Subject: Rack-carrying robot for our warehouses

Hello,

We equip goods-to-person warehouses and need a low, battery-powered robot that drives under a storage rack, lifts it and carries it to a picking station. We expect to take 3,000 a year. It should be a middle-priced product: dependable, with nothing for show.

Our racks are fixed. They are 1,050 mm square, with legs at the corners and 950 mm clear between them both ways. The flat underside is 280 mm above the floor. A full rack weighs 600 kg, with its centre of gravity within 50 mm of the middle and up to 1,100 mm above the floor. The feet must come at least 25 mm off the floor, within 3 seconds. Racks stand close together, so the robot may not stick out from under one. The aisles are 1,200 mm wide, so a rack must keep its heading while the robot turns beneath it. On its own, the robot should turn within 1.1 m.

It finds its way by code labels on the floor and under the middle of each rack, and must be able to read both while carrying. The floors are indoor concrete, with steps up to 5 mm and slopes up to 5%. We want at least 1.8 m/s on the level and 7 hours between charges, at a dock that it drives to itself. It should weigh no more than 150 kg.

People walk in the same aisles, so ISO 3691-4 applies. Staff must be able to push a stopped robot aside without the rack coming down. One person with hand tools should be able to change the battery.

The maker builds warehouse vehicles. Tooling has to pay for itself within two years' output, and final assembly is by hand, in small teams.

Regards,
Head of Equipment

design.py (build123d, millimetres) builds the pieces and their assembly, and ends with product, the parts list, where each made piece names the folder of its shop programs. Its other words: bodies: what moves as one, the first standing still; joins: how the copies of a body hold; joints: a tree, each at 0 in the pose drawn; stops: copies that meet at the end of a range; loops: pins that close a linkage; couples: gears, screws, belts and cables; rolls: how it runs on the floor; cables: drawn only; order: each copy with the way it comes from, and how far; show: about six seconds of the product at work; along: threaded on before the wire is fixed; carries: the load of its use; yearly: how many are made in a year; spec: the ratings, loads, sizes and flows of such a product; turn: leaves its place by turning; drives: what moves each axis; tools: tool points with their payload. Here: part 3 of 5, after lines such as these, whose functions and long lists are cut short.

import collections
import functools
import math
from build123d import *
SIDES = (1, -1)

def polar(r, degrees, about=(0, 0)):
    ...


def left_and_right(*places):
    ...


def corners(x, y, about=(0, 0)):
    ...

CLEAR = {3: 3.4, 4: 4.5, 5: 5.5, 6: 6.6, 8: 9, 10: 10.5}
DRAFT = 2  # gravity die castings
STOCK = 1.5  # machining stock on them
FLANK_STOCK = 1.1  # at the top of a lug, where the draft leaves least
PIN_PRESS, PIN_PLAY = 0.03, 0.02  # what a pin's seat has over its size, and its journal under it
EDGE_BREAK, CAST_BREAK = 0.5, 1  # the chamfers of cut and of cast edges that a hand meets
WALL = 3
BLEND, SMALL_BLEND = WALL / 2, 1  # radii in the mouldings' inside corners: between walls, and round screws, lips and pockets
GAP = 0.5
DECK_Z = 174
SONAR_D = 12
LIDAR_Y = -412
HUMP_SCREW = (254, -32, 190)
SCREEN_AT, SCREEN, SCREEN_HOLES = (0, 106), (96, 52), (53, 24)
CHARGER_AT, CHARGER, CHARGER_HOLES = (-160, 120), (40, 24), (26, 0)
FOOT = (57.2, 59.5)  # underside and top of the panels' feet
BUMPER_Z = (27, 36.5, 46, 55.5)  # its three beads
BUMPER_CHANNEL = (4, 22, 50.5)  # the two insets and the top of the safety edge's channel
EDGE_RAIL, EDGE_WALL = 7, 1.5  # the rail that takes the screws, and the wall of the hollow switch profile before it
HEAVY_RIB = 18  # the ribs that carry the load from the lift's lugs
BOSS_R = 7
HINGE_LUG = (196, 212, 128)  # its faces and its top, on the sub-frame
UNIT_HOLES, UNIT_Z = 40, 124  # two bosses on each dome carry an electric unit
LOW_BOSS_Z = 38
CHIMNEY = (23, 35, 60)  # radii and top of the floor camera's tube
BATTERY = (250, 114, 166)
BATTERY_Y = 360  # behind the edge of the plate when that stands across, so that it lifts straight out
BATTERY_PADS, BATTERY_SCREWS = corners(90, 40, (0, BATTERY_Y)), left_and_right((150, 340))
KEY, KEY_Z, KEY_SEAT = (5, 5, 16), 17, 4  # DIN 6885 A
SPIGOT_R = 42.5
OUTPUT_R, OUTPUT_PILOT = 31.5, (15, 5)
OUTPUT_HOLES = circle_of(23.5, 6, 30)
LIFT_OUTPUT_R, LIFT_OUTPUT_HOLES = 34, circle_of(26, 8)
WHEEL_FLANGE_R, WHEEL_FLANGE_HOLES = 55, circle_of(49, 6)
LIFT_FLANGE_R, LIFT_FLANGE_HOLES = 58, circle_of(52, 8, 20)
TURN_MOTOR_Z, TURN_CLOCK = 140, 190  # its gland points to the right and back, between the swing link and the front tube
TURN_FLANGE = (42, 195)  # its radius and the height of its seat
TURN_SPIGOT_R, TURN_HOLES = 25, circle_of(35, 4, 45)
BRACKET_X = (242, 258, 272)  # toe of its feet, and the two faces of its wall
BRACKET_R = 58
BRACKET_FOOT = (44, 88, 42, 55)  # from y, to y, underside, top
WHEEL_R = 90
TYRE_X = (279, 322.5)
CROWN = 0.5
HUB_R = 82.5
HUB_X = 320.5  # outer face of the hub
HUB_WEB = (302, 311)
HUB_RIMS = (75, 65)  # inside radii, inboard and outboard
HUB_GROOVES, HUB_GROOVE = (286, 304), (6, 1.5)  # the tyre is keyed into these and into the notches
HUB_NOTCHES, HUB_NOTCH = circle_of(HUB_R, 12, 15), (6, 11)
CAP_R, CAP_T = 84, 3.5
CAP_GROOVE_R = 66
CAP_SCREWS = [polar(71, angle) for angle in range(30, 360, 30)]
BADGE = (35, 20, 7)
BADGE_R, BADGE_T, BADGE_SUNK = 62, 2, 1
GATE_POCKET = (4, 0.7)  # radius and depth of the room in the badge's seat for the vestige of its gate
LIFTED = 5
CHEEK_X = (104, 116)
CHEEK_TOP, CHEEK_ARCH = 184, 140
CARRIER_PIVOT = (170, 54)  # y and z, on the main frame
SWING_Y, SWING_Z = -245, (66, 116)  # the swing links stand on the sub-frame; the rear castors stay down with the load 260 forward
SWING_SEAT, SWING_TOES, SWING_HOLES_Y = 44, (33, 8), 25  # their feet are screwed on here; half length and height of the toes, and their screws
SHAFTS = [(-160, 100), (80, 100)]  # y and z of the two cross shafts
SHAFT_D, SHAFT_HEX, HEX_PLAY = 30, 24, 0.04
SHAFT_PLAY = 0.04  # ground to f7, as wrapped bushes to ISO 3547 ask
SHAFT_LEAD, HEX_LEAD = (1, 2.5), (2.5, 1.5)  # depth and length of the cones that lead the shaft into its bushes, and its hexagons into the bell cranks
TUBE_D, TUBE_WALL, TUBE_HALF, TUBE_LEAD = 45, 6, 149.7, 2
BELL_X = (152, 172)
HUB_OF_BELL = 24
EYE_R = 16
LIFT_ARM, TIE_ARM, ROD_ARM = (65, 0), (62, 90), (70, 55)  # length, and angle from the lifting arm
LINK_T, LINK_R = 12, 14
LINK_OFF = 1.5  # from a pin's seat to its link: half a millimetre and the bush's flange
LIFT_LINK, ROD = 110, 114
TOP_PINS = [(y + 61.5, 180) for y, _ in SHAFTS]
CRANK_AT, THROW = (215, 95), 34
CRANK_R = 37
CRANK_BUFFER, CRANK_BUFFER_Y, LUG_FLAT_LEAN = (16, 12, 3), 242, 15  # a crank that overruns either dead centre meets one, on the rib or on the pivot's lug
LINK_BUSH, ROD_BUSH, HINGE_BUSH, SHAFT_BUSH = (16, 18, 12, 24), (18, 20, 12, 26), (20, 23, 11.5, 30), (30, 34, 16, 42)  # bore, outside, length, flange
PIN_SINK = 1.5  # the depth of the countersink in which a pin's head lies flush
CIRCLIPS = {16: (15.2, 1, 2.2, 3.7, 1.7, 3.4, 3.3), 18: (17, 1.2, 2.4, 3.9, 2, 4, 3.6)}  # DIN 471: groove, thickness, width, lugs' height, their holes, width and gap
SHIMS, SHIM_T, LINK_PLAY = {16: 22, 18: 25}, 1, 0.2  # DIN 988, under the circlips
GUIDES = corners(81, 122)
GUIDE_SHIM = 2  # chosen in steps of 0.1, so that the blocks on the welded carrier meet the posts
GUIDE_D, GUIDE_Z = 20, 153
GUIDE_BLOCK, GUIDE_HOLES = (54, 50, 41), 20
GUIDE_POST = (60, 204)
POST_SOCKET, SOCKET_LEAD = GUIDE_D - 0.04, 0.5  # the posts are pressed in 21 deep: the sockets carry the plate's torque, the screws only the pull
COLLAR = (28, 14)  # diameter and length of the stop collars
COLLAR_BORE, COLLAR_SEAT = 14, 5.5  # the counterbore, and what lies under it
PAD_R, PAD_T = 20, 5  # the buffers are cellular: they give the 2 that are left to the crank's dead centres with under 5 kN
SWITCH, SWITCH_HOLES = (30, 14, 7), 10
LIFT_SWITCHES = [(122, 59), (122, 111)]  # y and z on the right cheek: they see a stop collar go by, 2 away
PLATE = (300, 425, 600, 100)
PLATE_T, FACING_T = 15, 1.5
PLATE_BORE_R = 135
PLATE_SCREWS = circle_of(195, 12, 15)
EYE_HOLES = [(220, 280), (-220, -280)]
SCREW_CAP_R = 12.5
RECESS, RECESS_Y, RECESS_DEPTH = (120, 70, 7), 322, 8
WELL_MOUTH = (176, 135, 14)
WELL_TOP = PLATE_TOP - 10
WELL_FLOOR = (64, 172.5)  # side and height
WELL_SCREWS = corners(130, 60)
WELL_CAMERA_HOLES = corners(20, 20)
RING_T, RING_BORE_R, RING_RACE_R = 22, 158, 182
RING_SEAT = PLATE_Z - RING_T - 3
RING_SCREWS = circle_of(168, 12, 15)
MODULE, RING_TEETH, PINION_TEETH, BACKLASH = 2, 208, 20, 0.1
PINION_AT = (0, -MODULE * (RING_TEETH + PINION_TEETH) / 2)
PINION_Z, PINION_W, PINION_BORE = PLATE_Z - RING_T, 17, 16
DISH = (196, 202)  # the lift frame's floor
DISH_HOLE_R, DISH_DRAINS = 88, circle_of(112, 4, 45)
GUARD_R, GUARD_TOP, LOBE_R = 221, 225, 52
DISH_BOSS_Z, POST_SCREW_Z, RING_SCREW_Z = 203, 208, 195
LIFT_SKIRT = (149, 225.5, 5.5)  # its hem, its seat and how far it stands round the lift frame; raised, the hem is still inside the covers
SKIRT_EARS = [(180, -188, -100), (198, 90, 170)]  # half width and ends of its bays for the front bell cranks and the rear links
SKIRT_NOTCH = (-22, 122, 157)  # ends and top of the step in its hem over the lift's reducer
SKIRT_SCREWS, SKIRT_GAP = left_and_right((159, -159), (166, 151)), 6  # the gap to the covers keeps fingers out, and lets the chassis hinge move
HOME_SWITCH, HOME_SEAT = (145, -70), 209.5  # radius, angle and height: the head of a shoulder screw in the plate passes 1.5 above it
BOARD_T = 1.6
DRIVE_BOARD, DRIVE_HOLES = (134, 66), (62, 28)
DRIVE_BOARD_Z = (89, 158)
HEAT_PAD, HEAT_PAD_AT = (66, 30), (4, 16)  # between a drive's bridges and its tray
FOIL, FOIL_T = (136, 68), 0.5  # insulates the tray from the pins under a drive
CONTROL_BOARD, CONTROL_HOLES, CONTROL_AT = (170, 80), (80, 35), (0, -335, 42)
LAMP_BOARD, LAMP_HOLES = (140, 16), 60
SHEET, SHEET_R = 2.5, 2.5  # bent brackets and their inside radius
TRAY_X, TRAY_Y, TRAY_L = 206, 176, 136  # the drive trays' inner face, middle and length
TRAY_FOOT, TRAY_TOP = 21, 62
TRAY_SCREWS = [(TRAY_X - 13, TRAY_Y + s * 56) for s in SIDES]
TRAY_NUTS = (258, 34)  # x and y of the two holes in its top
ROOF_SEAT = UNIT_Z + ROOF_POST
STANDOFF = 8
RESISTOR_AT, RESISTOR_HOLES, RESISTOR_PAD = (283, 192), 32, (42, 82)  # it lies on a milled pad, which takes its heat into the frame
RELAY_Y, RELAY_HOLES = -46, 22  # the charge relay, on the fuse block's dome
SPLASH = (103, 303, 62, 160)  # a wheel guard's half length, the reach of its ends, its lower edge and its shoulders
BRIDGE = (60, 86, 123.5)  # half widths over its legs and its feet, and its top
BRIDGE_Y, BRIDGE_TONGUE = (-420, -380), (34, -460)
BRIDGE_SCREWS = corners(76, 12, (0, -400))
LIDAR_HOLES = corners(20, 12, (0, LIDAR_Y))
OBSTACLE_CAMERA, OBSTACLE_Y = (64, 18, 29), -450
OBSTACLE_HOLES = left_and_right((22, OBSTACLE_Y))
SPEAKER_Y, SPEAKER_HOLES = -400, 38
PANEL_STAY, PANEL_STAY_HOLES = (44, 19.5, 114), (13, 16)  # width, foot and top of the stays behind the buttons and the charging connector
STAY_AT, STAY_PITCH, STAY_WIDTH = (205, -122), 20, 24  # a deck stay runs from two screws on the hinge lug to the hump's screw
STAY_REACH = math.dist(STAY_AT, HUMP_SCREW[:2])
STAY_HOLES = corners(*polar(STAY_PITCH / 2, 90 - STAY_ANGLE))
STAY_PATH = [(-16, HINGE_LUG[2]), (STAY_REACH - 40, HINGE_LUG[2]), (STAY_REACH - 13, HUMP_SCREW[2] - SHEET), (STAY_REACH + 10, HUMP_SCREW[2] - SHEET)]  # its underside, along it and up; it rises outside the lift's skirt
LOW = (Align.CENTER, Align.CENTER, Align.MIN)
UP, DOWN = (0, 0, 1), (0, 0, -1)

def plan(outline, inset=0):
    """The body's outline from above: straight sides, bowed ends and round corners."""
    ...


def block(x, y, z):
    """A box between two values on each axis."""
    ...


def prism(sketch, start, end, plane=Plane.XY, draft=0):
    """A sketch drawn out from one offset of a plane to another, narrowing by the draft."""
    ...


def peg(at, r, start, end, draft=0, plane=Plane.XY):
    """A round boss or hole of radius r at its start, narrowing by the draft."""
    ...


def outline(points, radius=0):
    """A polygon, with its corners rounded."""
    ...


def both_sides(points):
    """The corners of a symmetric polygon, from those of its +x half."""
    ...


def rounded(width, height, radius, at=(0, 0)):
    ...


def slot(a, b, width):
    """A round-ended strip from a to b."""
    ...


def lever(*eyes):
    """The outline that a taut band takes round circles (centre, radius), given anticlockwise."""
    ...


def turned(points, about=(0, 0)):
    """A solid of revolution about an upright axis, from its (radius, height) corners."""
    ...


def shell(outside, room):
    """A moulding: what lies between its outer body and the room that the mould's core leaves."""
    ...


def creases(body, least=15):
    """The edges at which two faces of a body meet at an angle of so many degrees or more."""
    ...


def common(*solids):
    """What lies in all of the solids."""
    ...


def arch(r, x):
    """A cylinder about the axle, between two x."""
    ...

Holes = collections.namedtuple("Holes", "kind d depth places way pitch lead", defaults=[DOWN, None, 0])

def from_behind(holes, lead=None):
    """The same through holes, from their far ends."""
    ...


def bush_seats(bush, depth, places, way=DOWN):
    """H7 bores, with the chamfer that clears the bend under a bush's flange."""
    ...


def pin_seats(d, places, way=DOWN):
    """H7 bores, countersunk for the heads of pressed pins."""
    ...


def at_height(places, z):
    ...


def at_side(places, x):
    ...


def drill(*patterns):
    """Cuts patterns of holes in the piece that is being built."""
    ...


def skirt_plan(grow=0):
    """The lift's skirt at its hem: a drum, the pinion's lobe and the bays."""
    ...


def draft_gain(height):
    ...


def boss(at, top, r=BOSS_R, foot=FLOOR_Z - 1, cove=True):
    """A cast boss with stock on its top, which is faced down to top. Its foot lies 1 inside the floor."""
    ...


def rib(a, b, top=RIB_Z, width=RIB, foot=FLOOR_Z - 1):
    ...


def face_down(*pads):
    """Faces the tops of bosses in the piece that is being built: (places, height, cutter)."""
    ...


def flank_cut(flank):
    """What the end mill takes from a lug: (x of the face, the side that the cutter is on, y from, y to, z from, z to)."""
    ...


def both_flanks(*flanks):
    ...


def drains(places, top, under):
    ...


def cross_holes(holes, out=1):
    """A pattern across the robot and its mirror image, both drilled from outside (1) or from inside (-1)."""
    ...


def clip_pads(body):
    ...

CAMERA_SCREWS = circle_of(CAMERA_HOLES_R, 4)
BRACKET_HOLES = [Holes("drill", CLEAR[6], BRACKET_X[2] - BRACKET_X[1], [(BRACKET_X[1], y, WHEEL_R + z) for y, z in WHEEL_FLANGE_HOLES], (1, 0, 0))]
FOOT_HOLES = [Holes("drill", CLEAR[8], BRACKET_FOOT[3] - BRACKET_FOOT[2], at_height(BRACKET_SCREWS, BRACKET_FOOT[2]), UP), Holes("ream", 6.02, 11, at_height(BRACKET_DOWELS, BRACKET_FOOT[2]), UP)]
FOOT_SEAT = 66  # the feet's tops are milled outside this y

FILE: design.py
@functools.cache
def drive_bracket_casting():
    toe, inner, outer = BRACKET_X
    first, last, low, top = BRACKET_FOOT
    under = low - STOCK - 1
    with BuildPart() as bracket:
        wall = outline(both_sides([(26, WHEEL_R - 55.5), (first - 4, under), (last, under), (last, top + 2), (66, top + 5), (61, WHEEL_R + 24), (27, WHEEL_R + BRACKET_R + 1)]), 6)
        add(prism(wall, outer, inner - STOCK, Plane.YZ, DRAFT))
        for s in SIDES:
            add(prism(rounded(last - 55, top + 2.5 - under, 3, (s * (last + 54) / 2, (top + 2 + under) / 2 + 0.1)), outer, toe, Plane.YZ, 1.5))
            gusset = outline([(toe + 3, low + 2), (outer, low + 2), (outer, WHEEL_R), (inner - 3, WHEEL_R), (toe + 3, top + 2)])
            add(common(prism(gusset, -100, 100, Plane.XZ), prism(rounded(7.5, 80, 1, (s * 61, 75)), outer, toe, Plane.YZ, 1.5)))
        add(peg((0, WHEEL_R), SPIGOT_R - STOCK, inner - STOCK - 1, outer + 1, DRAFT, Plane.YZ), mode=Mode.SUBTRACT)
    return bracket.part


def make_drive_bracket():
    toe, inner, outer = BRACKET_X
    first, last, low, top = BRACKET_FOOT
    with BuildPart() as bracket:
        add(drive_bracket_casting())
        add([arch(WHEEL_FLANGE_R + 1, (toe - 1, inner)), arch(SPIGOT_R, (toe, outer + 1))], mode=Mode.SUBTRACT)
        add(Solid.make_cone(SPIGOT_R + 0.8, SPIGOT_R, 0.8, Plane((inner, 0, WHEEL_R), z_dir=(1, 0, 0))), mode=Mode.SUBTRACT)
        for s in SIDES:
            add(block((toe - 1, outer + 1), (s * first, s * 100), (0, low)), mode=Mode.SUBTRACT)
            add(block((toe - 1, outer + 1), (s * FOOT_SEAT, s * 100), (top, top + 10)), mode=Mode.SUBTRACT)
        drill(*BRACKET_HOLES, *FOOT_HOLES)
    return bracket.part


# The wheel's hub and tyre have z along the axle, counted from the robot's middle.
HUB_HOLES = [Holes("drill", CLEAR[8], HUB_WEB[1] - HUB_WEB[0], at_height(OUTPUT_HOLES, HUB_WEB[1])), Holes("tap", 3, 8, at_height(CAP_SCREWS, HUB_X))]
HUB_SEAT_R = 36  # the web is faced out to here on both sides


def wheel_hub_casting():
    (inboard, outboard), (back, front), near, far = HUB_RIMS, HUB_WEB, TYRE_X[0] - 2, HUB_X + 2
    parting = (back + front) / 2
    return turned([(OUTPUT_PILOT[0] - 3, back - 2), (HUB_SEAT_R - 2, back - 2), (HUB_SEAT_R, back + 1), (inboard - 4, back + 1), (inboard - 1, back - 2), (inboard, near), (HUB_R + 1.8, near),
                   (HUB_R + 2.8, parting), (HUB_R + 2, far), (outboard, far), (outboard - 1, front + 2), (outboard - 4, front - 1), (HUB_SEAT_R, front - 1), (HUB_SEAT_R - 2, front + 2), (OUTPUT_PILOT[0] - 3, front + 2),
                   (OUTPUT_PILOT[0] - 3.4, parting)])


def tyre_keys():
    """The grooves and notches in the rim, which the tyre fills."""
    (width, deep), (d, length) = HUB_GROOVE, HUB_NOTCH
    return [*[turned([(HUB_R - deep, z), (HUB_R + 1, z), (HUB_R + 1, z + width), (HUB_R - deep, z + width)]) for z in HUB_GROOVES], *[peg(at, d / 2, HUB_X - length, HUB_X) for at in HUB_NOTCHES]]


def make_wheel_hub():
    (back, front), near, pilot = HUB_WEB, TYRE_X[0], OUTPUT_PILOT[0]
    with BuildPart() as hub:
        add(wheel_hub_casting())
        add(turned([(0, near), (HUB_R, near), (HUB_R, HUB_X), (0, HUB_X)]), mode=Mode.INTERSECT)
        add(turned([(0, back - 3), (HUB_SEAT_R + 4, back - 3), (HUB_SEAT_R + 4, back), (pilot + 0.8, back), (pilot, back + 0.8), (pilot, front), (HUB_SEAT_R + 4, front), (HUB_SEAT_R + 4, front + 3), (0, front + 3)]), mode=Mode.SUBTRACT)
        add(tyre_keys(), mode=Mode.SUBTRACT)
        drill(*HUB_HOLES)
    return hub.part


TYRE_MIDDLE = sum(TYRE_X) / 2


def tread(stock=0):
    """The (radius, z) corners of the running face."""
    (near, far), edge = TYRE_X, WHEEL_R - CROWN + stock
    return [(edge - 1.5, near), (edge, near + 1.5), (edge + CROWN, TYRE_MIDDLE), (edge, far - 1.5), (edge - 1.5, far)]


def make_tyre(stock=0):
    near, far = TYRE_X
    with BuildPart() as tyre:
        add(turned([(HUB_R, near), *tread(stock), (CAP_R + 0.5, far), (CAP_R + 0.3, HUB_X), (HUB_R, HUB_X)]))
        add(tyre_keys())
    return tyre.part


def make_wheel_cap():
    with BuildPart() as cap:
        add(peg((0, 0), CAP_R, 0, CAP_T, 3))
        fillet(cap.faces().sort_by(Axis.Z)[-1].edges(), 1.2)
        add(turned([(CAP_GROOVE_R - 0.7, CAP_T + 0.1), (CAP_GROOVE_R - 0.3, CAP_T - 0.5), (CAP_GROOVE_R + 0.3, CAP_T - 0.5), (CAP_GROOVE_R + 0.7, CAP_T + 0.1)]), mode=Mode.SUBTRACT)
        add(peg((0, 0), 1.8, CAP_T + 0.1, CAP_T - 0.6, 30), mode=Mode.SUBTRACT)
        add(prism(rounded(BADGE[0] + 0.6, BADGE[1] + 0.6, BADGE[2] + 0.3, (BADGE_R, 0)), CAP_T + 0.1, CAP_T - BADGE_SUNK, draft=3), mode=Mode.SUBTRACT)
        add(peg((BADGE_R, 0), GATE_POCKET[0], CAP_T - BADGE_SUNK + 0.1, CAP_T - BADGE_SUNK - GATE_POCKET[1], 45), mode=Mode.SUBTRACT)
        with Locations(*at_height(CAP_SCREWS, CAP_T)):
            CounterSinkHole(CLEAR[3] / 2, 3.55, CAP_T + 1, 90)
    return cap.part


def make_wheel_badge():
    with BuildPart() as badge:
        add(prism(rounded(*BADGE), 0, BADGE_T, draft=3))
        fillet(badge.faces().sort_by(Axis.Z)[-1].edges(), 0.6)
    return badge.part


# ================================================================ lift
def meet(a, ra, b, rb, side):
    """Where two circles cross, on the left (1) or the right (-1) of the way from a to b."""
    span = math.dist(a, b)
    return polar(ra, heading(a, b) + side * math.degrees(math.acos((ra**2 + span**2 - rb**2) / (2 * ra * span))), a)


def heading(a, b):
    return math.degrees(math.atan2(b[1] - a[1], b[0] - a[0]))


LINK_TOPS = [(y, z + LIFTED) for y, z in TOP_PINS]
LINK_FEET = [meet(shaft, LIFT_ARM[0], top, LIFT_LINK, -1) for shaft, top in zip(SHAFTS, LINK_TOPS)]
BELL_ANGLE = heading(SHAFTS[0], LINK_FEET[0])
TIE_PINS = [polar(TIE_ARM[0], BELL_ANGLE + TIE_ARM[1], shaft) for shaft in SHAFTS]
ROD_PIN = polar(ROD_ARM[0], BELL_ANGLE + ROD_ARM[1], SHAFTS[1])
CRANK_PIN = meet(CRANK_AT, THROW, ROD_PIN, ROD, -1)
CRANK_ANGLE = heading(CRANK_AT, CRANK_PIN)
SWING_PINS = [(SWING_Y, z) for z in SWING_Z]
BELL_T = BELL_X[1] - BELL_X[0]

# A cheek is drawn flat, with the robot's y and z as its x and y.
GUIDE_SCREWS = [at for _, y in GUIDES[::2] for at in corners(GUIDE_HOLES, GUIDE_HOLES, (y, GUIDE_Z))]
SWITCH_SCREWS = [(y + s * SWITCH_HOLES, z) for y, z in LIFT_SWITCHES for s in SIDES]
REDUCER_SCREWS = [(CRANK_AT[0] - b, CRANK_AT[1] + a) for a, b in LIFT_FLANGE_HOLES]
CHEEK_FRONT = [(156, CHEEK_TOP), (-156, CHEEK_TOP), (-188, 138), (SWING_Y - 18, 134), (SWING_Y - 18, 98), (-197, 98), (-184, 66), (-136, 66), (-88, CHEEK_ARCH), (46, CHEEK_ARCH), (46, 64), (99, 63),
               (105, 45), (156, 36)]
CHEEK_OUTLINES = {-1: [*CHEEK_FRONT, (189, 36), (189, 60), (168, 82), (168, 110)], 1: [*CHEEK_FRONT, (246, 37), (279, 74), (279, 118), (246, 154), (182, 154)]}
TUBE_HOLE = TUBE_D + 0.3
CHEEK_HOLES = [Holes("drill", CLEAR[6], LINK_T, at_height(GUIDE_SCREWS, LINK_T))]
LEFT_CHEEK_HOLES = [Holes("drill", CLEAR[6], LINK_T, at_height(REDUCER_SCREWS, LINK_T)), Holes("counterbore", 11, 6.5, at_height(REDUCER_SCREWS, LINK_T))]
RIGHT_CHEEK_HOLES = [Holes("tap", 3, 7, at_height(SWITCH_SCREWS, LINK_T))]


def cheek_seats(side):
    """The bores of the carrier's bush, whose flange lies outside, and of the swing link's, whose flange lies inside."""
    seats = [bush_seats(bush, LINK_T, at_height([at], LINK_T)) for bush, at in ((HINGE_BUSH, CARRIER_PIVOT), (LINK_BUSH, SWING_PINS[1]))]
    return [seat if s == side else from_behind(seat) for seat, s in zip(seats, SIDES)]


def cheek_blank(side):
    with BuildSketch() as sketch:
        add(outline(CHEEK_OUTLINES[side], 8))
        with Locations(*SHAFTS):
            Circle(TUBE_HOLE / 2, mode=Mode.SUBTRACT)
    return sketch.sketch


def make_left_cheek():
    with BuildPart() as cheek:
        extrude(cheek_blank(1), amount=LINK_T, dir=UP)
        with Locations((*CRANK_AT, LINK_T)):
            Hole(SPIGOT_R)
        drill(*CHEEK_HOLES, *LEFT_CHEEK_HOLES, *cheek_seats(1))
    return cheek.part


def make_right_cheek():
    with BuildPart() as cheek:
        extrude(cheek_blank(-1), amount=LINK_T, dir=UP)
        drill(*CHEEK_HOLES, *RIGHT_CHEEK_HOLES, *cheek_seats(-1))
    return cheek.part


def make_bearing_tube():
    seat, deep, bore = SHAFT_BUSH[1] / 2, TUBE_HALF - SHAFT_BUSH[2], TUBE_D / 2 - TUBE_WALL
    half = [(bore, deep), (seat, deep), (seat, TUBE_HALF - TUBE_LEAD), (seat + TUBE_LEAD, TUBE_HALF), (TUBE_D / 2 - 0.5, TUBE_HALF), (TUBE_D / 2, TUBE_HALF - 0.5)]
    return turned([*half, *[(r, -z) for r, z in reversed(half)]])


CROSS_SHAFT_HALF = BELL_X[1] - 0.5
SHAFT_END_HOLES = [Holes("tap", 8, 17, [(0, 0, s * CROSS_SHAFT_HALF)], (0, 0, -s)) for s in SIDES]


def shaft_end(r):
    """The (radius, z) corners of a cross shaft's end, up to a journal of radius r."""
    (step, cone), (bevel, nose) = SHAFT_LEAD, HEX_LEAD
    neck = SHAFT_D / 2 - step
    return [(neck - bevel, CROSS_SHAFT_HALF), (neck, CROSS_SHAFT_HALF - nose), (neck, BELL_X[0]), (r, BELL_X[0] - cone * (r - neck) / step)]


def make_cross_shaft():
    end = [(0, CROSS_SHAFT_HALF), *shaft_end((SHAFT_D - SHAFT_PLAY) / 2)]
    with BuildPart() as shaft:
        Cylinder(SHAFT_D, 2 * BELL_X[0])
        with BuildSketch():
            RegularPolygon(SHAFT_HEX / 2 - HEX_PLAY, 6, major_radius=False)
        extrude(amount=CROSS_SHAFT_HALF, both=True)
        add(turned([*end, *[(r, -z) for r, z in reversed(end)]]), mode=Mode.INTERSECT)
        drill(*SHAFT_END_HOLES)
    return shaft.part


ARM_PINS = {LIFT_ARM: LINK_BUSH[0], ROD_ARM: ROD_BUSH[0], TIE_ARM: LINK_BUSH[0]}  # an eye's radius is its pin's diameter


def bell_blank(*arms):
    with BuildSketch() as sketch:
        add([lever(((0, 0), HUB_OF_BELL), (polar(*arm), ARM_PINS[arm])) for arm in arms])
        if ROD_ARM in arms:
            add(lever(((0, 0), HUB_OF_BELL - 1), *[(polar(*arm), EYE_R - 1) for arm in (ROD_ARM, TIE_ARM)]))  # a web between the two upper arms
    return sketch.sketch


def bell_holes(over, under):
    """The pins' seats, with their heads in the top face and in the underside."""
    seats = {arm: pin_seats(d, at_height([polar(*arm)], BELL_T)) for arm, d in ARM_PINS.items()}
    return [*[seats[arm] for arm in over], *[from_behind(seats[arm]) for arm in under]]


BELL_ARMS, DRIVING_ARMS = (LIFT_ARM, TIE_ARM), (LIFT_ARM, ROD_ARM, TIE_ARM)
BELL_HOLES, DRIVING_HOLES = bell_holes(BELL_ARMS, BELL_ARMS), bell_holes(DRIVING_ARMS[1:], DRIVING_ARMS[:1])  # a plain one serves on either side


def bell_crank(arms, holes):
    with BuildPart() as crank:
        with BuildSketch():
            add(bell_blank(*arms))
            RegularPolygon(SHAFT_HEX / 2, 6, major_radius=False, mode=Mode.SUBTRACT)
        extrude(amount=BELL_T)
        drill(*holes)
    return crank.part


def make_bell_crank():
    return bell_crank(BELL_ARMS, BELL_HOLES)


def make_driving_bell_crank():
    return bell_crank(DRIVING_ARMS, DRIVING_HOLES)


def link_blank(length, r=LINK_R):
    return slot((0, 0), (length, 0), 2 * r)


def link_holes(length):
    return [bush_seats(LINK_BUSH, LINK_T, at_height([(0, 0), (length, 0)], LINK_T))]


def link(blank, holes, thick=LINK_T):
    with BuildPart() as bar:
        extrude(blank, amount=thick, dir=UP)
        drill(*holes)
    return bar.part


TIE_LINK, SWING_LINK = SHAFTS[1][0] - SHAFTS[0][0], SWING_Z[1] - SWING_Z[0]
SWING_HOLES = [pin_seats(LINK_BUSH[0], at_height([(0, 0), (SWING_LINK, 0)], BELL_T))]
ROD_HOLES = [bush_seats(ROD_BUSH, LINK_T, [(0, 0, LINK_T)]), bush_seats(ROD_BUSH, LINK_T, [(ROD, 0, 0)], UP)]


def make_lift_link():
    return link(link_blank(LIFT_LINK), link_holes(LIFT_LINK))


def make_tie_link():
    return link(link_blank(TIE_LINK), link_holes(TIE_LINK))


def make_connecting_rod():
    return link(link_blank(ROD, EYE_R), ROD_HOLES)


def make_swing_link():
    return link(link_blank(SWING_LINK), SWING_HOLES, BELL_T)


FOOT_SOLE = SWING_SEAT - SWING_Z[0]  # a swing link's foot is drawn about its eye, with x up
SWING_FOOT_HOLES = [bush_seats(LINK_BUSH, LINK_T, [(0, 0, LINK_T)]), Holes("drill", CLEAR[6], SWING_TOES[1], [(FOOT_SOLE, s * SWING_HOLES_Y, LINK_T / 2) for s in SIDES], (1, 0, 0))]


def swing_foot_blank(stock=0):
    half, high = SWING_TOES
    side = [(FOOT_SOLE - stock, half), (FOOT_SOLE + high, half), (FOOT_SOLE + high, EYE_R), (0, EYE_R)]
    with BuildSketch() as sketch:
        with BuildLine():
            Polyline(*side[::-1], *[(x, -y) for x, y in side])
            CenterArc((0, 0), EYE_R, -90, 180)
        make_face()
        fillet(sketch.vertices().group_by(Axis.X)[1], 2)
    return sketch.sketch


def make_swing_foot():
    return link(swing_foot_blank(), SWING_FOOT_HOLES)


SHIM_Z = LINK_OFF + LINK_T + LINK_PLAY  # along a pin, from the face of the piece that it is pressed through
GROOVE_Z = SHIM_Z + SHIM_T


def pin_groove(d):
    """Radius, start and end of a circlip's groove."""
    groove, thick, *_ = CIRCLIPS[d]
    return groove / 2, GROOVE_Z, GROOVE_Z + thick + 0.1


def pin_profile(d, stock=0, flat=False):
    """The (radius, z) corners of a pin, from its tip: journal, press seat and countersunk or flat head. With stock for grinding, journal and seat are one."""
    journal, seat, head, end = (d - PIN_PLAY) / 2, (d + PIN_PRESS) / 2 + stock, d / 2 + PIN_SINK - 0.3, pin_groove(d)[2] + 2.2
    shank = [(seat, end - 0.6 - seat + journal)] if stock else [(journal, end - 0.6), (journal, 0), (seat, 0)]
    top = [(seat, -BELL_T), (head, -BELL_T), (head, -BELL_T - PIN_SINK)] if flat else [(seat, d / 2 + PIN_SINK - seat - BELL_T), (head, 0.3 - BELL_T), (head, -BELL_T)]
    return [(journal - 0.6, end), *shank, *top]


def pin_grooves(d, flat):
    """The circlip's groove, and under a flat head the grinding relief."""
    r, start, end = pin_groove(d)
    return [(r, start, end), *[(d / 2 - 0.3, -BELL_T, end - start - BELL_T)] * flat]


@functools.cache
def pressed_pin(d, flat=False):
    profile = pin_profile(d, flat=flat)
    with BuildPart() as pin:
        add(turned([(0, profile[0][1]), *profile, (0, profile[-1][1])]))
        add([turned([(r, start), (d, start), (d, end), (r, end)]) for r, start, end in pin_grooves(d, flat)], mode=Mode.SUBTRACT)
    return pin.part


def make_link_pin():
    return pressed_pin(LINK_BUSH[0])


def make_frame_pin():
    """Its head is flat, as the lift frame's seats can be reached from outside only."""
    return pressed_pin(LINK_BUSH[0], True)


def make_rod_pin():
    return pressed_pin(ROD_BUSH[0])


CRANK_SCREWS = LIFT_OUTPUT_HOLES[1:]  # the pin stands over the first hole
CRANK_HOLES = [Holes("drill", CLEAR[8], BELL_T, at_height(CRANK_SCREWS, BELL_T)), Holes("counterbore", 14, 9, at_height(CRANK_SCREWS, BELL_T)), pin_seats(ROD_BUSH[0], [(THROW, 0, 0)], UP)]


def crank_blank():
    return lever(((0, 0), CRANK_R), ((THROW, 0), ROD_BUSH[0]))


def make_crank():
    with BuildPart() as crank:
        extrude(crank_blank(), amount=BELL_T)
        Hole(OUTPUT_PILOT[0])
        drill(*CRANK_HOLES)
    return crank.part


GUIDE_L = GUIDE_POST[1] - GUIDE_POST[0]
GUIDE_POST_HOLES = [Holes("tap", 8, 17, [(0, 0, 0)], UP), Holes("tap", 8, 19, [(0, 0, GUIDE_L)])]


def make_guide_post():
    with BuildPart() as post:
        Cylinder(GUIDE_D / 2, GUIDE_L, align=LOW)
        chamfer(post.edges().filter_by(GeomType.CIRCLE), 1)
        drill(*GUIDE_POST_HOLES)
    return post.part


def make_stop_collar():
    """Ends the stroke at the buffer under a guide block, and is what the two lift switches see. It seats on z = 0."""
    (d, length), bore, sunk = COLLAR, CLEAR[8] / 2, COLLAR_BORE / 2
    return turned([(bore, 0), (d / 2, 0), (d / 2, length - 0.5), (d / 2 - 0.5, length), (sunk, length), (sunk, COLLAR_SEAT), (bore, COLLAR_SEAT)])


def make_guide_block():
    """Housed linear ball bush SC20: its seat lies on z = 0 and the post runs along y."""
    width, length, height = GUIDE_BLOCK
    centre = (0, CHEEK_X[0] - GUIDE_SHIM - GUIDES[0][0])
    with BuildPart() as housing:
        add(prism(outline(both_sides([(width / 2, 0), (width / 2, 35), (14.4, 35), (11.2, height)])), -length / 2, length / 2, Plane.XZ))
        add([peg(centre, 16, s * length / 2, s * (length / 2 - 4), plane=Plane.XZ) for s in SIDES] + [peg(centre, GUIDE_D / 2 + 0.02, -30, 30, plane=Plane.XZ)], mode=Mode.SUBTRACT)
        drill(Holes("tap through", 6, 12, at_height(corners(GUIDE_HOLES, GUIDE_HOLES), 0), UP), Holes("drill", 5.2, height, at_height(corners(GUIDE_HOLES, GUIDE_HOLES), 0), UP))
    return housing.part


def guide_shim_blank():
    with BuildSketch() as sketch:
        RectangleRounded(GUIDE_BLOCK[0], GUIDE_BLOCK[1] + 4, 3)
        with Locations(*corners(GUIDE_HOLES, GUIDE_HOLES)):
            Circle(CLEAR[6] / 2, mode=Mode.SUBTRACT)
    return sketch.sketch


def make_guide_shim():
    with BuildPart() as shim:
        extrude(guide_shim_blank(), amount=GUIDE_SHIM)
    return shim.part


def make_crank_buffer():
    return prism(rounded(*CRANK_BUFFER[:2], 1), 0, CRANK_BUFFER[2])


PAD_Z = GUIDE_Z + GUIDE_BLOCK[1] / 2 + PAD_T
TURN_SCREWS = [tuple(Vector(PINION_AT) + Vector(at).rotate(Axis.Z, TURN_CLOCK))[:2] for at in TURN_HOLES]
HOME_PLACE = Rot(0, 0, HOME_SWITCH[1]) * Pos(HOME_SWITCH[0], 0, HOME_SEAT) * Rot(0, 0, 90)
HOME_SCREWS = [tuple((HOME_PLACE * Pos(s * SWITCH_HOLES, 0)).position)[:2] for s in SIDES]
SEAT_R, RING_PILOT_R = RING_RACE_R + 2, RING_BORE_R - 0.015
DISH_PADS = [(TURN_SCREWS, DISH_BOSS_Z, 14), (HOME_SCREWS, HOME_SEAT, 14), (GUIDES, POST_SCREW_Z, 14), (WELL_SCREWS, RING_SEAT, 16), (SKIRT_SCREWS, LIFT_SKIRT[1], 16)]
DISH_FLANKS = both_flanks(*[(x, side, y - 21, y + 21, DISH[0] - root, z - EYE_R - 2) for y, z in TOP_PINS for x, side, root in zip(BELL_X, (-1, 1), (5, 1))])
HANGERS, HANGER_Z, _ = clip_pads("lift frame")[0]
DISH_HOLES = [
    Holes("drill", CLEAR[6], RING_SEAT - RING_SCREW_Z, at_height(RING_SCREWS, RING_SEAT)),
    Holes("drill", CLEAR[8], POST_SCREW_Z - GUIDE_POST[1], at_height(GUIDES, POST_SCREW_Z)),
    Holes("drill", CLEAR[5], DISH_BOSS_Z - TURN_FLANGE[1], at_height(TURN_SCREWS, DISH_BOSS_Z)),
    Holes("tap through", 5, RING_SEAT - DISH[0], at_height(WELL_SCREWS, RING_SEAT)),
    Holes("tap through", 5, DISH[1] - HANGER_Z, at_height(HANGERS, DISH[1])),
    Holes("tap", 5, 10, at_height(SKIRT_SCREWS, LIFT_SKIRT[1])),
    Holes("tap", 3, 7, at_height(HOME_SCREWS, HOME_SEAT)),
    Holes("drill", CLEAR[6], DISH[1] - DISH[0], [(*polar(*HOME_SWITCH), DISH[1])]),
]
DISH_CROSS_HOLES = cross_holes(Holes("ream", LINK_BUSH[0], BELL_T, at_side(TOP_PINS, BELL_X[1])))
POST_SOCKETS = Holes("ream", POST_SOCKET, GUIDE_POST[1] - PAD_Z, at_height(GUIDES, PAD_Z), UP, lead=SOCKET_LEAD)


@functools.cache
def lift_frame_casting():
    under, floor = DISH

    def dish(inset, low, top, draft):
        grow = draft_gain(top - low) if draft < 0 else 0
        return [peg((0, 0), GUARD_R - inset - grow, low, top, draft), prism(slot(PINION_AT, (0, 0), 2 * (LOBE_R - inset - grow)), low, top, draft=draft)]

    with BuildPart() as frame:
        add(dish(0, under, GUARD_TOP, DRAFT))
        add([prism(rounded(45, 44, 6, (s * 153, TOP_PINS[1][0])), under, floor + 3, draft=DRAFT) for s in SIDES])  # over the rear lugs
        add(dish(5.5, floor, GUARD_TOP + 1, -DRAFT), mode=Mode.SUBTRACT)
        add(turned([(RING_BORE_R - 3.2, floor - 1), (SEAT_R + 0.5, floor - 1), (SEAT_R, RING_SEAT + STOCK), (RING_BORE_R + 1.2, RING_SEAT + STOCK), (RING_BORE_R + 1, RING_SEAT + 4), (RING_BORE_R - 2.6, RING_SEAT + 4)]))
        add([boss(at, z, 5.5, floor - 1) for places, z, _ in DISH_PADS[:2] for at in places] + [boss(at, RING_SEAT, 6.5, floor - 1, False) for at in WELL_SCREWS])
        add([peg(at, 16, floor - 1, POST_SCREW_Z + FLANK_STOCK, 35) for at in GUIDES] + [boss(at, PAD_Z, PAD_R - 1, under + 1) for at in GUIDES])
        add([boss(at, LIFT_SKIRT[1], BOSS_R, under, False) for at in SKIRT_SCREWS] + [boss(at, HANGER_Z, 6, under + 1) for at in HANGERS])
        add([boss(PINION_AT, TURN_FLANGE[1], TURN_FLANGE[0] + 1, under + 1)] + [boss(at, RING_SCREW_Z, 6.5, under + 1) for at in RING_SCREWS])
        for (y, z), s in ((pin, s) for pin in TOP_PINS for s in SIDES):
            eye = lever(((y, z), EYE_R), ((y + 18, under + 8), 1), ((y - 18, under + 8), 1))
            section = outline([(s * (BELL_X[0] - FLANK_STOCK - 1.2), under + 1), (s * (BELL_X[0] - FLANK_STOCK), z - EYE_R - 1), (s * (BELL_X[1] + FLANK_STOCK), z - EYE_R - 1), (s * (BELL_X[1] + FLANK_STOCK + 1.2), under + 1)])
            add(common(prism(eye, -200, 200, Plane.YZ), prism(section, -200, 200, Plane.XZ)))
        add([rib((-GUIDES[0][0], s * GUIDES[0][1]), (GUIDES[0][0], s * GUIDES[0][1]), under - 8, foot=under + 1) for s in SIDES])
        add([rib((s * 95, 135), (s * 153, 145), under - 6, HEAVY_RIB + 4, under + 1) for s in SIDES])
        add([peg((0, 0), DISH_HOLE_R, floor + 1, under - 1, DRAFT), peg(PINION_AT, TURN_SPIGOT_R - 1, floor + 1, under - 4, DRAFT)], mode=Mode.SUBTRACT)
    return frame.part


def make_lift_frame():
    with BuildPart() as frame:
        add(lift_frame_casting())
        face_down(*DISH_PADS)
        add(turned([(RING_PILOT_R, RING_SEAT), (SEAT_R + 2, RING_SEAT), (SEAT_R + 2, RING_SEAT + 6), (RING_PILOT_R, RING_SEAT + 6)]), mode=Mode.SUBTRACT)
        add([peg(at, PAD_R + 1, PAD_Z, PAD_Z - 3) for at in GUIDES] + [peg(PINION_AT, TURN_FLANGE[0] + 2, TURN_FLANGE[1], TURN_FLANGE[1] - 3)], mode=Mode.SUBTRACT)
        add([peg(at, 7, z, z - 3) for places, z in ((RING_SCREWS, RING_SCREW_Z), (HANGERS, HANGER_Z)) for at in places], mode=Mode.SUBTRACT)
        add(peg(PINION_AT, TURN_SPIGOT_R, TURN_FLANGE[1] - 1, DISH[1] + 1), mode=Mode.SUBTRACT)
        add([flank_cut(flank) for flank in DISH_FLANKS], mode=Mode.SUBTRACT)
        drill(POST_SOCKETS, *DISH_HOLES, *DISH_CROSS_HOLES, drains(DISH_DRAINS, DISH[1], DISH[0]))
    return frame.part


def skirt_notch():
    right, left, top = SKIRT_NOTCH
    hem = LIFT_SKIRT[0]
    return prism(outline([(right - 9, hem - 1), (left + 9, hem - 1), (left, top), (right, top)]), -SKIRT_EARS[1][2] - 5, -400, Plane.XZ)


@functools.cache
def lift_skirt_form():
    hem, seat, out = LIFT_SKIRT

    def body(inset):
        with BuildPart() as drum:
            add([prism(shape, hem, seat + WALL - inset, draft=1) for shape in skirt_plan(-inset)])
            fillet(creases(drum).filter_by_position(Axis.Z, hem + 1, seat - 1), BLEND + inset)
            fillet(drum.faces().sort_by(Axis.Z)[-1].edges(), BLEND + WALL - inset)
        return drum.part

    with BuildPart() as outside:
        add(body(0))
        add([prism(shape, seat + WALL + 1, seat - 1, draft=1) for shape in skirt_plan(-out - 7)[:2]], mode=Mode.SUBTRACT)  # its lid ends just outside the gears
        add([peg(at, 3.4, seat + WALL + 1, seat - 1, 1) for at in SKIRT_SCREWS] + [skirt_notch()], mode=Mode.SUBTRACT)
    return outside.part, body(WALL)


def make_lift_skirt():
    """Rides on the lift frame, and keeps hands and dirt from the linkage at every height."""
    return shell(*lift_skirt_form())


# ================================================================ turning plate
def gear(teeth):
    """The outline of an involute spur gear of 20 degrees, with a tooth on +x."""
    pitch, pressure = MODULE * teeth / 2, math.radians(20)
    base, root, tip = pitch * math.cos(pressure), pitch - 1.25 * MODULE, pitch + MODULE

    def half_angle(r):
        here = math.acos(min(base / r, 1))
        return math.degrees((math.pi * MODULE / 2 - BACKLASH) / (2 * pitch) + math.tan(pressure) - pressure - math.tan(here) + here)

    start = max(base, root)
    radii = [start, (start + pitch) / 2, pitch, (pitch + tip) / 2, tip] if base > root else [start, pitch, tip]
    edges = []
    for k in range(teeth):
        at, step = 360 * k / teeth, 360 / teeth
        for s in SIDES:
            flank = [polar(r, at + s * half_angle(r)) for r in radii]
            edges += [Edge.make_three_point_arc(*flank[j : j + 3]) for j in range(0, len(flank) - 1, 2)]
            if base > root:
                edges.append(Edge.make_line(polar(root, at + s * half_angle(base)), flank[0]))
        edges.append(Edge.make_line(*[polar(tip, at + s * half_angle(tip)) for s in SIDES]))
        edges.append(Edge.make_line(polar(root, at + half_angle(start)), polar(root, at + step - half_angle(start))))
    return Face(Wire(edges))


def make_pinion():
    with BuildPart() as pinion:
        extrude(gear(PINION_TEETH), amount=PINION_W, dir=UP)
        add(turned([(0, 0), (PINION_BORE / 2 + 0.6, 0), (PINION_BORE / 2, 0.6), (PINION_BORE / 2, PINION_W), (0, PINION_W)]), mode=Mode.SUBTRACT)
        add(block((0, PINION_BORE / 2 + 2.3), (-KEY[0] / 2, KEY[0] / 2), (0, PINION_W)), mode=Mode.SUBTRACT)  # keyway, DIN 6885
    return pinion.part


def make_inner_ring():
    with BuildPart() as ring:
        add(turned([(RING_BORE_R + 0.5, 0), (RING_RACE_R, 0), (RING_RACE_R, 9), (RING_RACE_R - 3, 12.5), (RING_RACE_R, 16), (RING_RACE_R, RING_T), (RING_BORE_R, RING_T), (RING_BORE_R, 0.5)]))
        drill(Holes("tap through", 6, RING_T, at_height(RING_SCREWS, RING_T)))
    return ring.part


def make_outer_ring():
    race = RING_RACE_R + 0.05
    with BuildPart() as ring:
        extrude(gear(RING_TEETH), amount=RING_T, dir=UP)
        add(turned([(0, 0), (race, 0), (race, 6.1), (race - 2.9, 9.5), (race, 12.9), (race, RING_T), (0, RING_T)]), mode=Mode.SUBTRACT)
        drill(Holes("tap through", 8, RING_T, at_height(PLATE_SCREWS, RING_T)))
    return ring.part


PLATE_HOLES = [Holes("drill", CLEAR[8], PLATE_T, at_height(PLATE_SCREWS, PLATE_T)), Holes("tap through", 12, PLATE_T, at_height(EYE_HOLES, PLATE_T)),
               Holes("tap through", 6, PLATE_T, [(*polar(*HOME_SWITCH), PLATE_T)])]  # the last is for the home flag
COUNTERSINK_R, PLATE_EDGE, PLATE_CHAMFER = 9.2, 1, 0.8


def plate_blank():
    with BuildSketch() as sketch:
        add(plan(PLATE))
        Circle(PLATE_BORE_R, mode=Mode.SUBTRACT)
    return sketch.sketch


def make_top_plate():
    with BuildPart() as plate:
        extrude(plate_blank(), amount=PLATE_T)
        chamfer(plate.faces().filter_by(Plane.XY).edges(), PLATE_CHAMFER)
        with BuildSketch(Plane.XY.offset(PLATE_T)):
            add(rounded(*RECESS, (0, RECESS_Y)))
        extrude(amount=-RECESS_DEPTH, mode=Mode.SUBTRACT)
        chamfer(plate.edges(Select.LAST).group_by(Axis.Z)[-1], EDGE_BREAK)
        with Locations(*at_height(PLATE_SCREWS, PLATE_T)):
            CounterSinkHole(CLEAR[8] / 2, COUNTERSINK_R, PLATE_T + 1, 90)
        drill(*PLATE_HOLES[1:])
    return plate.part

def facing_blank():
    with BuildSketch() as sketch:
        add(plan(PLATE, PLATE_EDGE))
        Circle(PLATE_BORE_R + PLATE_EDGE, mode=Mode.SUBTRACT)
        add(rounded(*(size + PLATE_EDGE for size in RECESS), (0, RECESS_Y)), mode=Mode.SUBTRACT)
        with Locations(*PLATE_SCREWS, *EYE_HOLES):
            Circle(SCREW_CAP_R + 0.2, mode=Mode.SUBTRACT)
    return sketch.sketch


def make_plate_facing():
    with BuildPart() as sheet:
        extrude(facing_blank(), amount=FACING_T)
    return sheet.part


def make_screw_cap():
    with BuildPart() as cap:
        Cylinder(SCREW_CAP_R, FACING_T, align=LOW)
    return cap.part


def funnel(grow, top):
    """The camera well's rectangular hollow."""
    side, floor = WELL_FLOOR
    stations = ((floor - grow, (side, side, 8)), (WELL_TOP - 22 - grow / 2, (WELL_MOUTH[0] - 12, WELL_MOUTH[1] - 12, WELL_MOUTH[2] - 3)), (top, WELL_MOUTH))
    with BuildPart() as body:
        loft([Pos(0, 0, z) * rounded(w + 2 * grow, h + 2 * grow, r + grow).face() for z, (w, h, r) in stations], ruled=True)
        fillet(body.faces().sort_by(Axis.Z)[0].edges(), BLEND + grow / 2)
    return body.part


@functools.cache
def camera_well_form():
    floor = WELL_FLOOR[1]

    def drum(inset, low):
        with BuildPart() as body:
            add(peg((0, 0), PLATE_BORE_R - 0.5 - inset, low, WELL_TOP - inset, DRAFT))
            fillet(body.faces().sort_by(Axis.Z)[-1].edges(), 4 - inset)
        return body.part

    with BuildPart() as outside:
        add([drum(0, RING_SEAT), funnel(WALL, WELL_TOP - 1)])
        add([prism(slot((0.92 * x, 0.92 * y), (x, y), 15), RING_SEAT, RING_SEAT + WALL, draft=DRAFT) for x, y in WELL_SCREWS])
        add(funnel(0, WELL_TOP + 0.1), mode=Mode.SUBTRACT)
        add([peg(at, 2.9, RING_SEAT + WALL + 1, RING_SEAT - 1, 1) for at in WELL_SCREWS], mode=Mode.SUBTRACT)
        add([peg(at, r, floor + 1, floor - WALL - 1, 1) for at, r in [((0, 0), 15)] + [(at, 2.3) for at in WELL_CAMERA_HOLES]], mode=Mode.SUBTRACT)
    with BuildPart() as room:
        add(drum(WALL, RING_SEAT))
        add(funnel(WALL, WELL_TOP - 1), mode=Mode.SUBTRACT)
        fillet(room.faces().filter_by(Plane.XY).sort_by(Axis.Z)[-1].inner_wires()[0].edges(), BLEND)
    return outside.part, room.part


def make_camera_well():
    return shell(*camera_well_form())


# ================================================================ brackets and boards
def bent_section(path):
    """The section of a strip that is bent along the corners of its middle line."""
    path = [Vector(*point) for point in path]
    ways = [(b - a).normalized() for a, b in zip(path, path[1:])]
    sides = [Vector(-way.Y, way.X) for way in ways]
    mitres = [sides[0], *[(a + b) / (1 + a.dot(b)) for a, b in zip(sides, sides[1:])], sides[-1]]
    with BuildSketch() as sketch:
        add(outline([p + m * SHEET / 2 for p, m in zip(path, mitres)] + [p - m * SHEET / 2 for p, m in zip(path, mitres)][::-1]))
        for k in range(1, len(path) - 1):
            inward = math.copysign(SHEET / 2, ways[k - 1].cross(ways[k]).Z)
            for s, r in ((1, SHEET_R), (-1, SHEET_R + SHEET)):
                fillet(sketch.vertices().sort_by_distance(path[k] + mitres[k] * s * inward)[0], r)
    return sketch.sketch


CLINCH_HOLE, STANDOFF_D = 6.4, 4.2
FOOT_LINE = LOW_BOSS_Z + SHEET / 2
TRAY_PATH = [(TRAY_X - TRAY_FOOT, FOOT_LINE), (TRAY_X + SHEET / 2, FOOT_LINE), (TRAY_X + SHEET / 2, ROOF_SEAT - SHEET / 2), (TRAY_X + TRAY_TOP, ROOF_SEAT - SHEET / 2)]
TRAY_STANDOFFS = [at for z in DRIVE_BOARD_Z for at in corners(*DRIVE_HOLES, (0, z))]
TRAY_HOLES = [Holes("drill", CLEAR[5], SHEET, [(x, y - TRAY_Y, LOW_BOSS_Z) for x, y in TRAY_SCREWS], UP),
              Holes("drill", CLINCH_HOLE, SHEET, [(TRAY_NUTS[0], s * TRAY_NUTS[1], ROOF_SEAT) for s in SIDES]),
              Holes("drill", STANDOFF_D, SHEET, at_side(TRAY_STANDOFFS, TRAY_X), (1, 0, 0))]


def make_drive_tray():
    with BuildPart() as tray:
        add(prism(bent_section(TRAY_PATH), -TRAY_L / 2, TRAY_L / 2, Plane.XZ))
        drill(*TRAY_HOLES)
    return tray.part


BRIDGE_PATH = both_sides([(BRIDGE[1], FOOT_LINE), (BRIDGE[0] - SHEET / 2, FOOT_LINE), (BRIDGE[0] - SHEET / 2, BRIDGE[2] - SHEET / 2)])[::-1]
BRIDGE_HOLES = [Holes("drill", CLEAR[5], SHEET, at_height(BRIDGE_SCREWS, LOW_BOSS_Z), UP), Holes("drill", CLEAR[4], SHEET, at_height(LIDAR_HOLES + OBSTACLE_HOLES, BRIDGE[2]))]


def bridge_tongue():
    """The obstacle camera's shelf."""
    half, reach = BRIDGE_TONGUE
    root = BRIDGE_Y[0] + 6
    return rounded(2 * half, root - reach, 4, (0, (root + reach) / 2))


def make_sensor_bridge():
    with BuildPart() as bridge:
        add(prism(bent_section(BRIDGE_PATH), -BRIDGE_Y[1], -BRIDGE_Y[0], Plane.XZ))
        add(prism(bridge_tongue(), BRIDGE[2] - SHEET, BRIDGE[2]))
        drill(*BRIDGE_HOLES)
    return bridge.part


STAY_LINE = [(y, z + SHEET / 2) for y, z in STAY_PATH]
STAY_DRILLING = [Holes("drill", CLEAR[5], SHEET, at_height(STAY_HOLES, HINGE_LUG[2]), UP), Holes("drill", CLINCH_HOLE, SHEET, [(0, STAY_REACH, HUMP_SCREW[2])])]


def make_deck_stay():
    with BuildPart() as stay:
        add(prism(bent_section(STAY_LINE), -STAY_WIDTH / 2, STAY_WIDTH / 2, Plane.YZ))
        drill(*STAY_DRILLING)
    return stay.part


PANEL_STAY_PATH = [(PANEL_STAY[1], FOOT[0] + SHEET / 2), (0, FOOT[0] + SHEET / 2), (0, PANEL_STAY[2])]
PANEL_STAY_DRILLING = [Holes("drill", CLEAR[5], SHEET, [(PANEL_STAY_HOLES[0], s * PANEL_STAY_HOLES[1], FOOT[0]) for s in SIDES], UP)]


def make_panel_stay():
    """Stands edge on behind a panel, and takes the blow on a button or the charger's push."""
    with BuildPart() as stay:
        add(prism(bent_section(PANEL_STAY_PATH), -PANEL_STAY[0] / 2, PANEL_STAY[0] / 2, Plane.XZ))
        drill(*PANEL_STAY_DRILLING)
    return stay.part


SPLASH_X = BRACKET_X[2] + SHEET / 2
SPLASH_PATH = [(SPLASH[1], -SPLASH[0]), (SPLASH_X, -SPLASH[0]), (SPLASH_X, SPLASH[0]), (SPLASH[1], SPLASH[0])]
SPLASH_SCREWS = [(y, z) for y, z in WHEEL_FLANGE_HOLES if WHEEL_R + z > SPLASH[2]]
SPLASH_HOLES = [Holes("drill", CLEAR[6], SHEET, [(BRACKET_X[2], y, WHEEL_R + z) for y, z in SPLASH_SCREWS], (1, 0, 0)), Holes("drill", 2 * SPIGOT_R + 1, SHEET, [(BRACKET_X[2], 0, WHEEL_R)], (1, 0, 0))]


def splash_crest():
    """The part of a wheel guard's wall that rises into the hump, in y and z."""
    with BuildSketch() as sketch:
        with Locations((0, WHEEL_R)):
            Circle(SPLASH[0])
        split(bisect_by=Plane.XZ.offset(1 - SPLASH[3]), keep=Keep.BOTTOM)
    return sketch.sketch


def make_wheel_guard():
    """Walls the wheel off from the boards. It lies under the reducer's four upper screws."""
    with BuildPart() as guard:
        add(prism(bent_section(SPLASH_PATH), *SPLASH[2:]))
        add(prism(splash_crest(), BRACKET_X[2], BRACKET_X[2] + SHEET, Plane.YZ))
        drill(*SPLASH_HOLES)
    return guard.part


def bare_board(size, holes, d):
    with BuildPart() as board:
        with BuildSketch():
            Rectangle(*size)
            with Locations(*holes):
                Circle(d / 2, mode=Mode.SUBTRACT)
        extrude(amount=BOARD_T)
    return board.part


def foil_blank():
    with BuildSketch() as sketch:
        RectangleRounded(*FOIL, 3)
        add(rounded(HEAT_PAD[0] + 1, HEAT_PAD[1] + 21, 2, (HEAT_PAD_AT[0], HEAT_PAD_AT[1] + 10)), mode=Mode.SUBTRACT)
        with Locations(*corners(*DRIVE_HOLES)):
            Circle(STANDOFF_D / 2 + 0.3, mode=Mode.SUBTRACT)
    return sketch.sketch


def make_insulating_foil():
    with BuildPart() as foil:
        extrude(foil_blank(), amount=FOIL_T)
    return foil.part


def make_servo_drive_board():
    return bare_board(DRIVE_BOARD, corners(*DRIVE_HOLES), 3.2)


def make_control_board():
    return bare_board(CONTROL_BOARD, corners(*CONTROL_HOLES), 4.3)


def make_lamp_board():
    return bare_board(LAMP_BOARD, left_and_right((LAMP_HOLES, 0)), 3.2)


# ================================================================ bought electric units
UNIT_BASE = 3
BATTERY_SOCKETS = {"power": (95, 146), "pilot": (55, 146), "bus": (-95, 146), "switch": (-95, 118)}  # x and z
SOCKET_DEPTH = 8


def make_battery():
    (width, depth, height), ears, ear_z = BATTERY, [(x, y - BATTERY_Y) for x, y in BATTERY_SCREWS], UNIT_Z - LOW_BOSS_Z
    with BuildPart() as battery:
        add(prism(rounded(width, depth, 5), 0, height))
        add(prism(rounded(2 * ears[0][0] + 16, 24, 4, (0, ears[0][1])), ear_z, ear_z + UNIT_BASE))
        add([prism(rounded(26, 18, 3, at), depth / 2, depth / 2 - SOCKET_DEPTH, Plane.XZ) for at in BATTERY_SOCKETS.values()], mode=Mode.SUBTRACT)
        add(prism(rounded(120, 70, 10), height, height - 20), mode=Mode.SUBTRACT)
        add(prism(rounded(20, 5, 2, (0, height - 3)), -61, 61, Plane.YZ))  # the handle
        drill(Holes("drill", CLEAR[5], UNIT_BASE, at_height(ears, ear_z + UNIT_BASE)))
    return battery.part


def eared_unit(length, height, fins=0, ears=UNIT_HOLES, width=62):
    """A boxed unit on a base with two ears."""
    with BuildPart() as unit:
        add(prism(rounded(2 * ears + 16, min(length, 40), 4), 0, UNIT_BASE))
        add(prism(rounded(width, length, 3), 0, height))
        if fins:
            with BuildSketch(Plane.XY.offset(height)):
                with GridLocations(9, 0, 7, 1):
                    Rectangle(2.5, length - 8)
            extrude(amount=fins)
        drill(Holes("drill", CLEAR[5], UNIT_BASE, at_height(left_and_right((ears, 0)), UNIT_BASE)))
    return unit.part


def make_fuse_block():
    return eared_unit(44, 36)


def make_contactor():
    with BuildPart() as contactor:
        add(eared_unit(56, 36))
        add(peg((0, 0), 26, 36, 62))
    return contactor.part


def make_charge_relay():
    return eared_unit(30, 32, ears=RELAY_HOLES, width=32)


def make_brake_resistor():
    return eared_unit(40, 24, ears=RESISTOR_HOLES, width=52)


def make_heat_pad():
    return prism(rounded(*HEAT_PAD, 2), 0, SHEET - STANDOFF)


def make_converter():
    return eared_unit(110, 28, 10)


ANTENNAS = left_and_right((18, 14))


def make_computer():
    with BuildPart() as computer:
        add(eared_unit(110, 34, 6))
        drill(Holes("tap through", 6, 7, [(x, -55, z) for x, z in ANTENNAS], (0, 1, 0)))
    return computer.part


def make_antenna():
    return turned([(0, -6), (3, -6), (3, 0), (4.5, 0), (4.5, 8), (3.5, 10), (3, 27), (2, 28), (0, 28)])


def make_speaker():
    with BuildPart() as speaker:
        add(eared_unit(36, 22, ears=SPEAKER_HOLES, width=60))
        add(prism(rounded(50, 28, 13), 0, 4, draft=50), mode=Mode.SUBTRACT)  # the cone
    return speaker.part


LIDAR_HEAD = (26, 18.5, 215)  # radii at the deck and at its top, and its top


def make_lidar():
    low, high, top = LIDAR_HEAD
    deck = DECK_Z - BRIDGE[2]
    with BuildPart() as lidar:
        add(turned([(0, deck - 5), (low + 3.5, deck - 5), (low + 3.5, deck), (low, deck), (high, top - BRIDGE[2]), (0, top - BRIDGE[2])]))
        fillet(lidar.faces().sort_by(Axis.Z)[-1].edges(), 3)
        add(prism(rounded(56, 54, 5), 0, deck - 4))
        drill(Holes("tap through", 4, 8, at_height([(x, y - LIDAR_Y) for x, y in LIDAR_HOLES], 0), UP))
    return lidar.part


def make_obstacle_camera():
    width, depth, height = OBSTACLE_CAMERA
    with BuildPart() as camera:
        add(prism(rounded(width, height, 4, (0, height / 2)), -depth / 2, depth / 2, Plane.XZ))
        add([peg((x, height / 2), 5, depth / 2, depth / 2 - 1.5, plane=Plane.XZ) for x in (-20, 0, 20)], mode=Mode.SUBTRACT)  # lenses and projector
        drill(Holes("tap through", 4, 8, [(x, 0, 0) for x, _ in OBSTACLE_HOLES], UP))
    return camera.part


def make_floor_camera():
    with BuildPart() as camera:
        add([peg((0, 0), CHIMNEY[1], 0, 4), prism(rounded(44, 44, 4), 4, 38), peg((0, 0), CHIMNEY[0] - 2, 0, -12)])
        add(peg((0, 0), 8, -12, -10), mode=Mode.SUBTRACT)
        drill(Holes("drill", CLEAR[4], 4, at_height(CAMERA_SCREWS, 4)))
    return camera.part


def make_rack_camera():
    with BuildPart() as camera:
        add([prism(rounded(50, 50, 4), 0, -34), peg((0, 0), 14, 0, 7)])
        add(peg((0, 0), 8, 7, 5), mode=Mode.SUBTRACT)
        drill(Holes("tap through", 4, 8, at_height(WELL_CAMERA_HOLES, 0)))
    return camera.part


def panel_unit(bezel, body, holes):
    """A unit that is put into the rear panel from outside; its bezel seats on z = 0."""
    with BuildPart() as unit:
        add([prism(rounded(*bezel, 4.5), 0, 7), prism(rounded(body[0] - 1, body[1] - 1, 2), 0, -16)])
        drill(Holes("tap through", 4, 6, at_height(set(corners(*holes)), 0), UP))
    return unit.part


def make_touchscreen():
    with BuildPart() as screen:
        add(panel_unit((118, 64), SCREEN, SCREEN_HOLES))
        add(prism(rounded(*SCREEN, 1), 7, 6.4), mode=Mode.SUBTRACT)
    return screen.part


def make_charging_connector():
    with BuildPart() as connector:
        add(panel_unit((66, 32), CHARGER, CHARGER_HOLES))
        add([prism(rounded(11, 18, 2, (s * 10, 0)), 7, -5) for s in SIDES], mode=Mode.SUBTRACT)  # the contacts lie at the bottom of these
        add([peg((0, s * 5), 2, 7, -9) for s in SIDES], mode=Mode.SUBTRACT)  # the pilot's lie deeper: they make last and break first
    return connector.part


STOP_TRAVEL, BUTTON_TRAVEL = 4, 2.5


def make_stop_body():
    return turned([(0, -32), (10.5, -32), (10.5, -14), (11, -14), (11, 0), (16.5, 0), (16.5, 4), (15, 6), (6.05, 6), (6.05, -8), (0, -8)])


def make_stop_head():
    with BuildPart() as head:
        add(peg((0, 0), 15, 6 + STOP_TRAVEL, 18, 4))
        fillet(head.faces().sort_by(Axis.Z)[-1].edges(), 2.5)
        add(peg((0, 0), 6, -3, 6 + STOP_TRAVEL))
    return head.part


def make_stop_nut():
    return turned([(11, 0), (14.5, 0), (14.5, -6), (11, -6)])


def make_button_body():
    return turned([(0, -26), (7, -26), (7, -15), (8, -15), (8, 0), (9, 0), (9, 1.2), (8.2, 2), (6.1, 2), (6.1, -0.5 - BUTTON_TRAVEL), (0, -0.5 - BUTTON_TRAVEL)])


def make_button_cap():
    return turned([(0, -0.5), (6, -0.5), (6, 2), (5.7, 2.3), (0, 2.3)])


def make_button_nut():
    with BuildPart() as nut:
        with BuildSketch():
            RegularPolygon(9, 6, major_radius=False)
            Circle(8, mode=Mode.SUBTRACT)
        extrude(amount=-3)
    return nut.part


def make_sonar():
    return turned([(0, -1.8), (SONAR_D / 2 - 0.05, -1.8), (SONAR_D / 2 - 0.05, -WALL - 0.07), (9, -WALL - 0.07), (9, -20), (0, -20)])


EDGE_THREAD = (9.5, 16.1)  # from the inside of the frame's wall
EDGE_FACE, EDGE_Z = BUMPER_CHANNEL[1] - EDGE_RAIL, (BUMPER_Z[0] + 3, BUMPER_CHANNEL[2] - GAP)
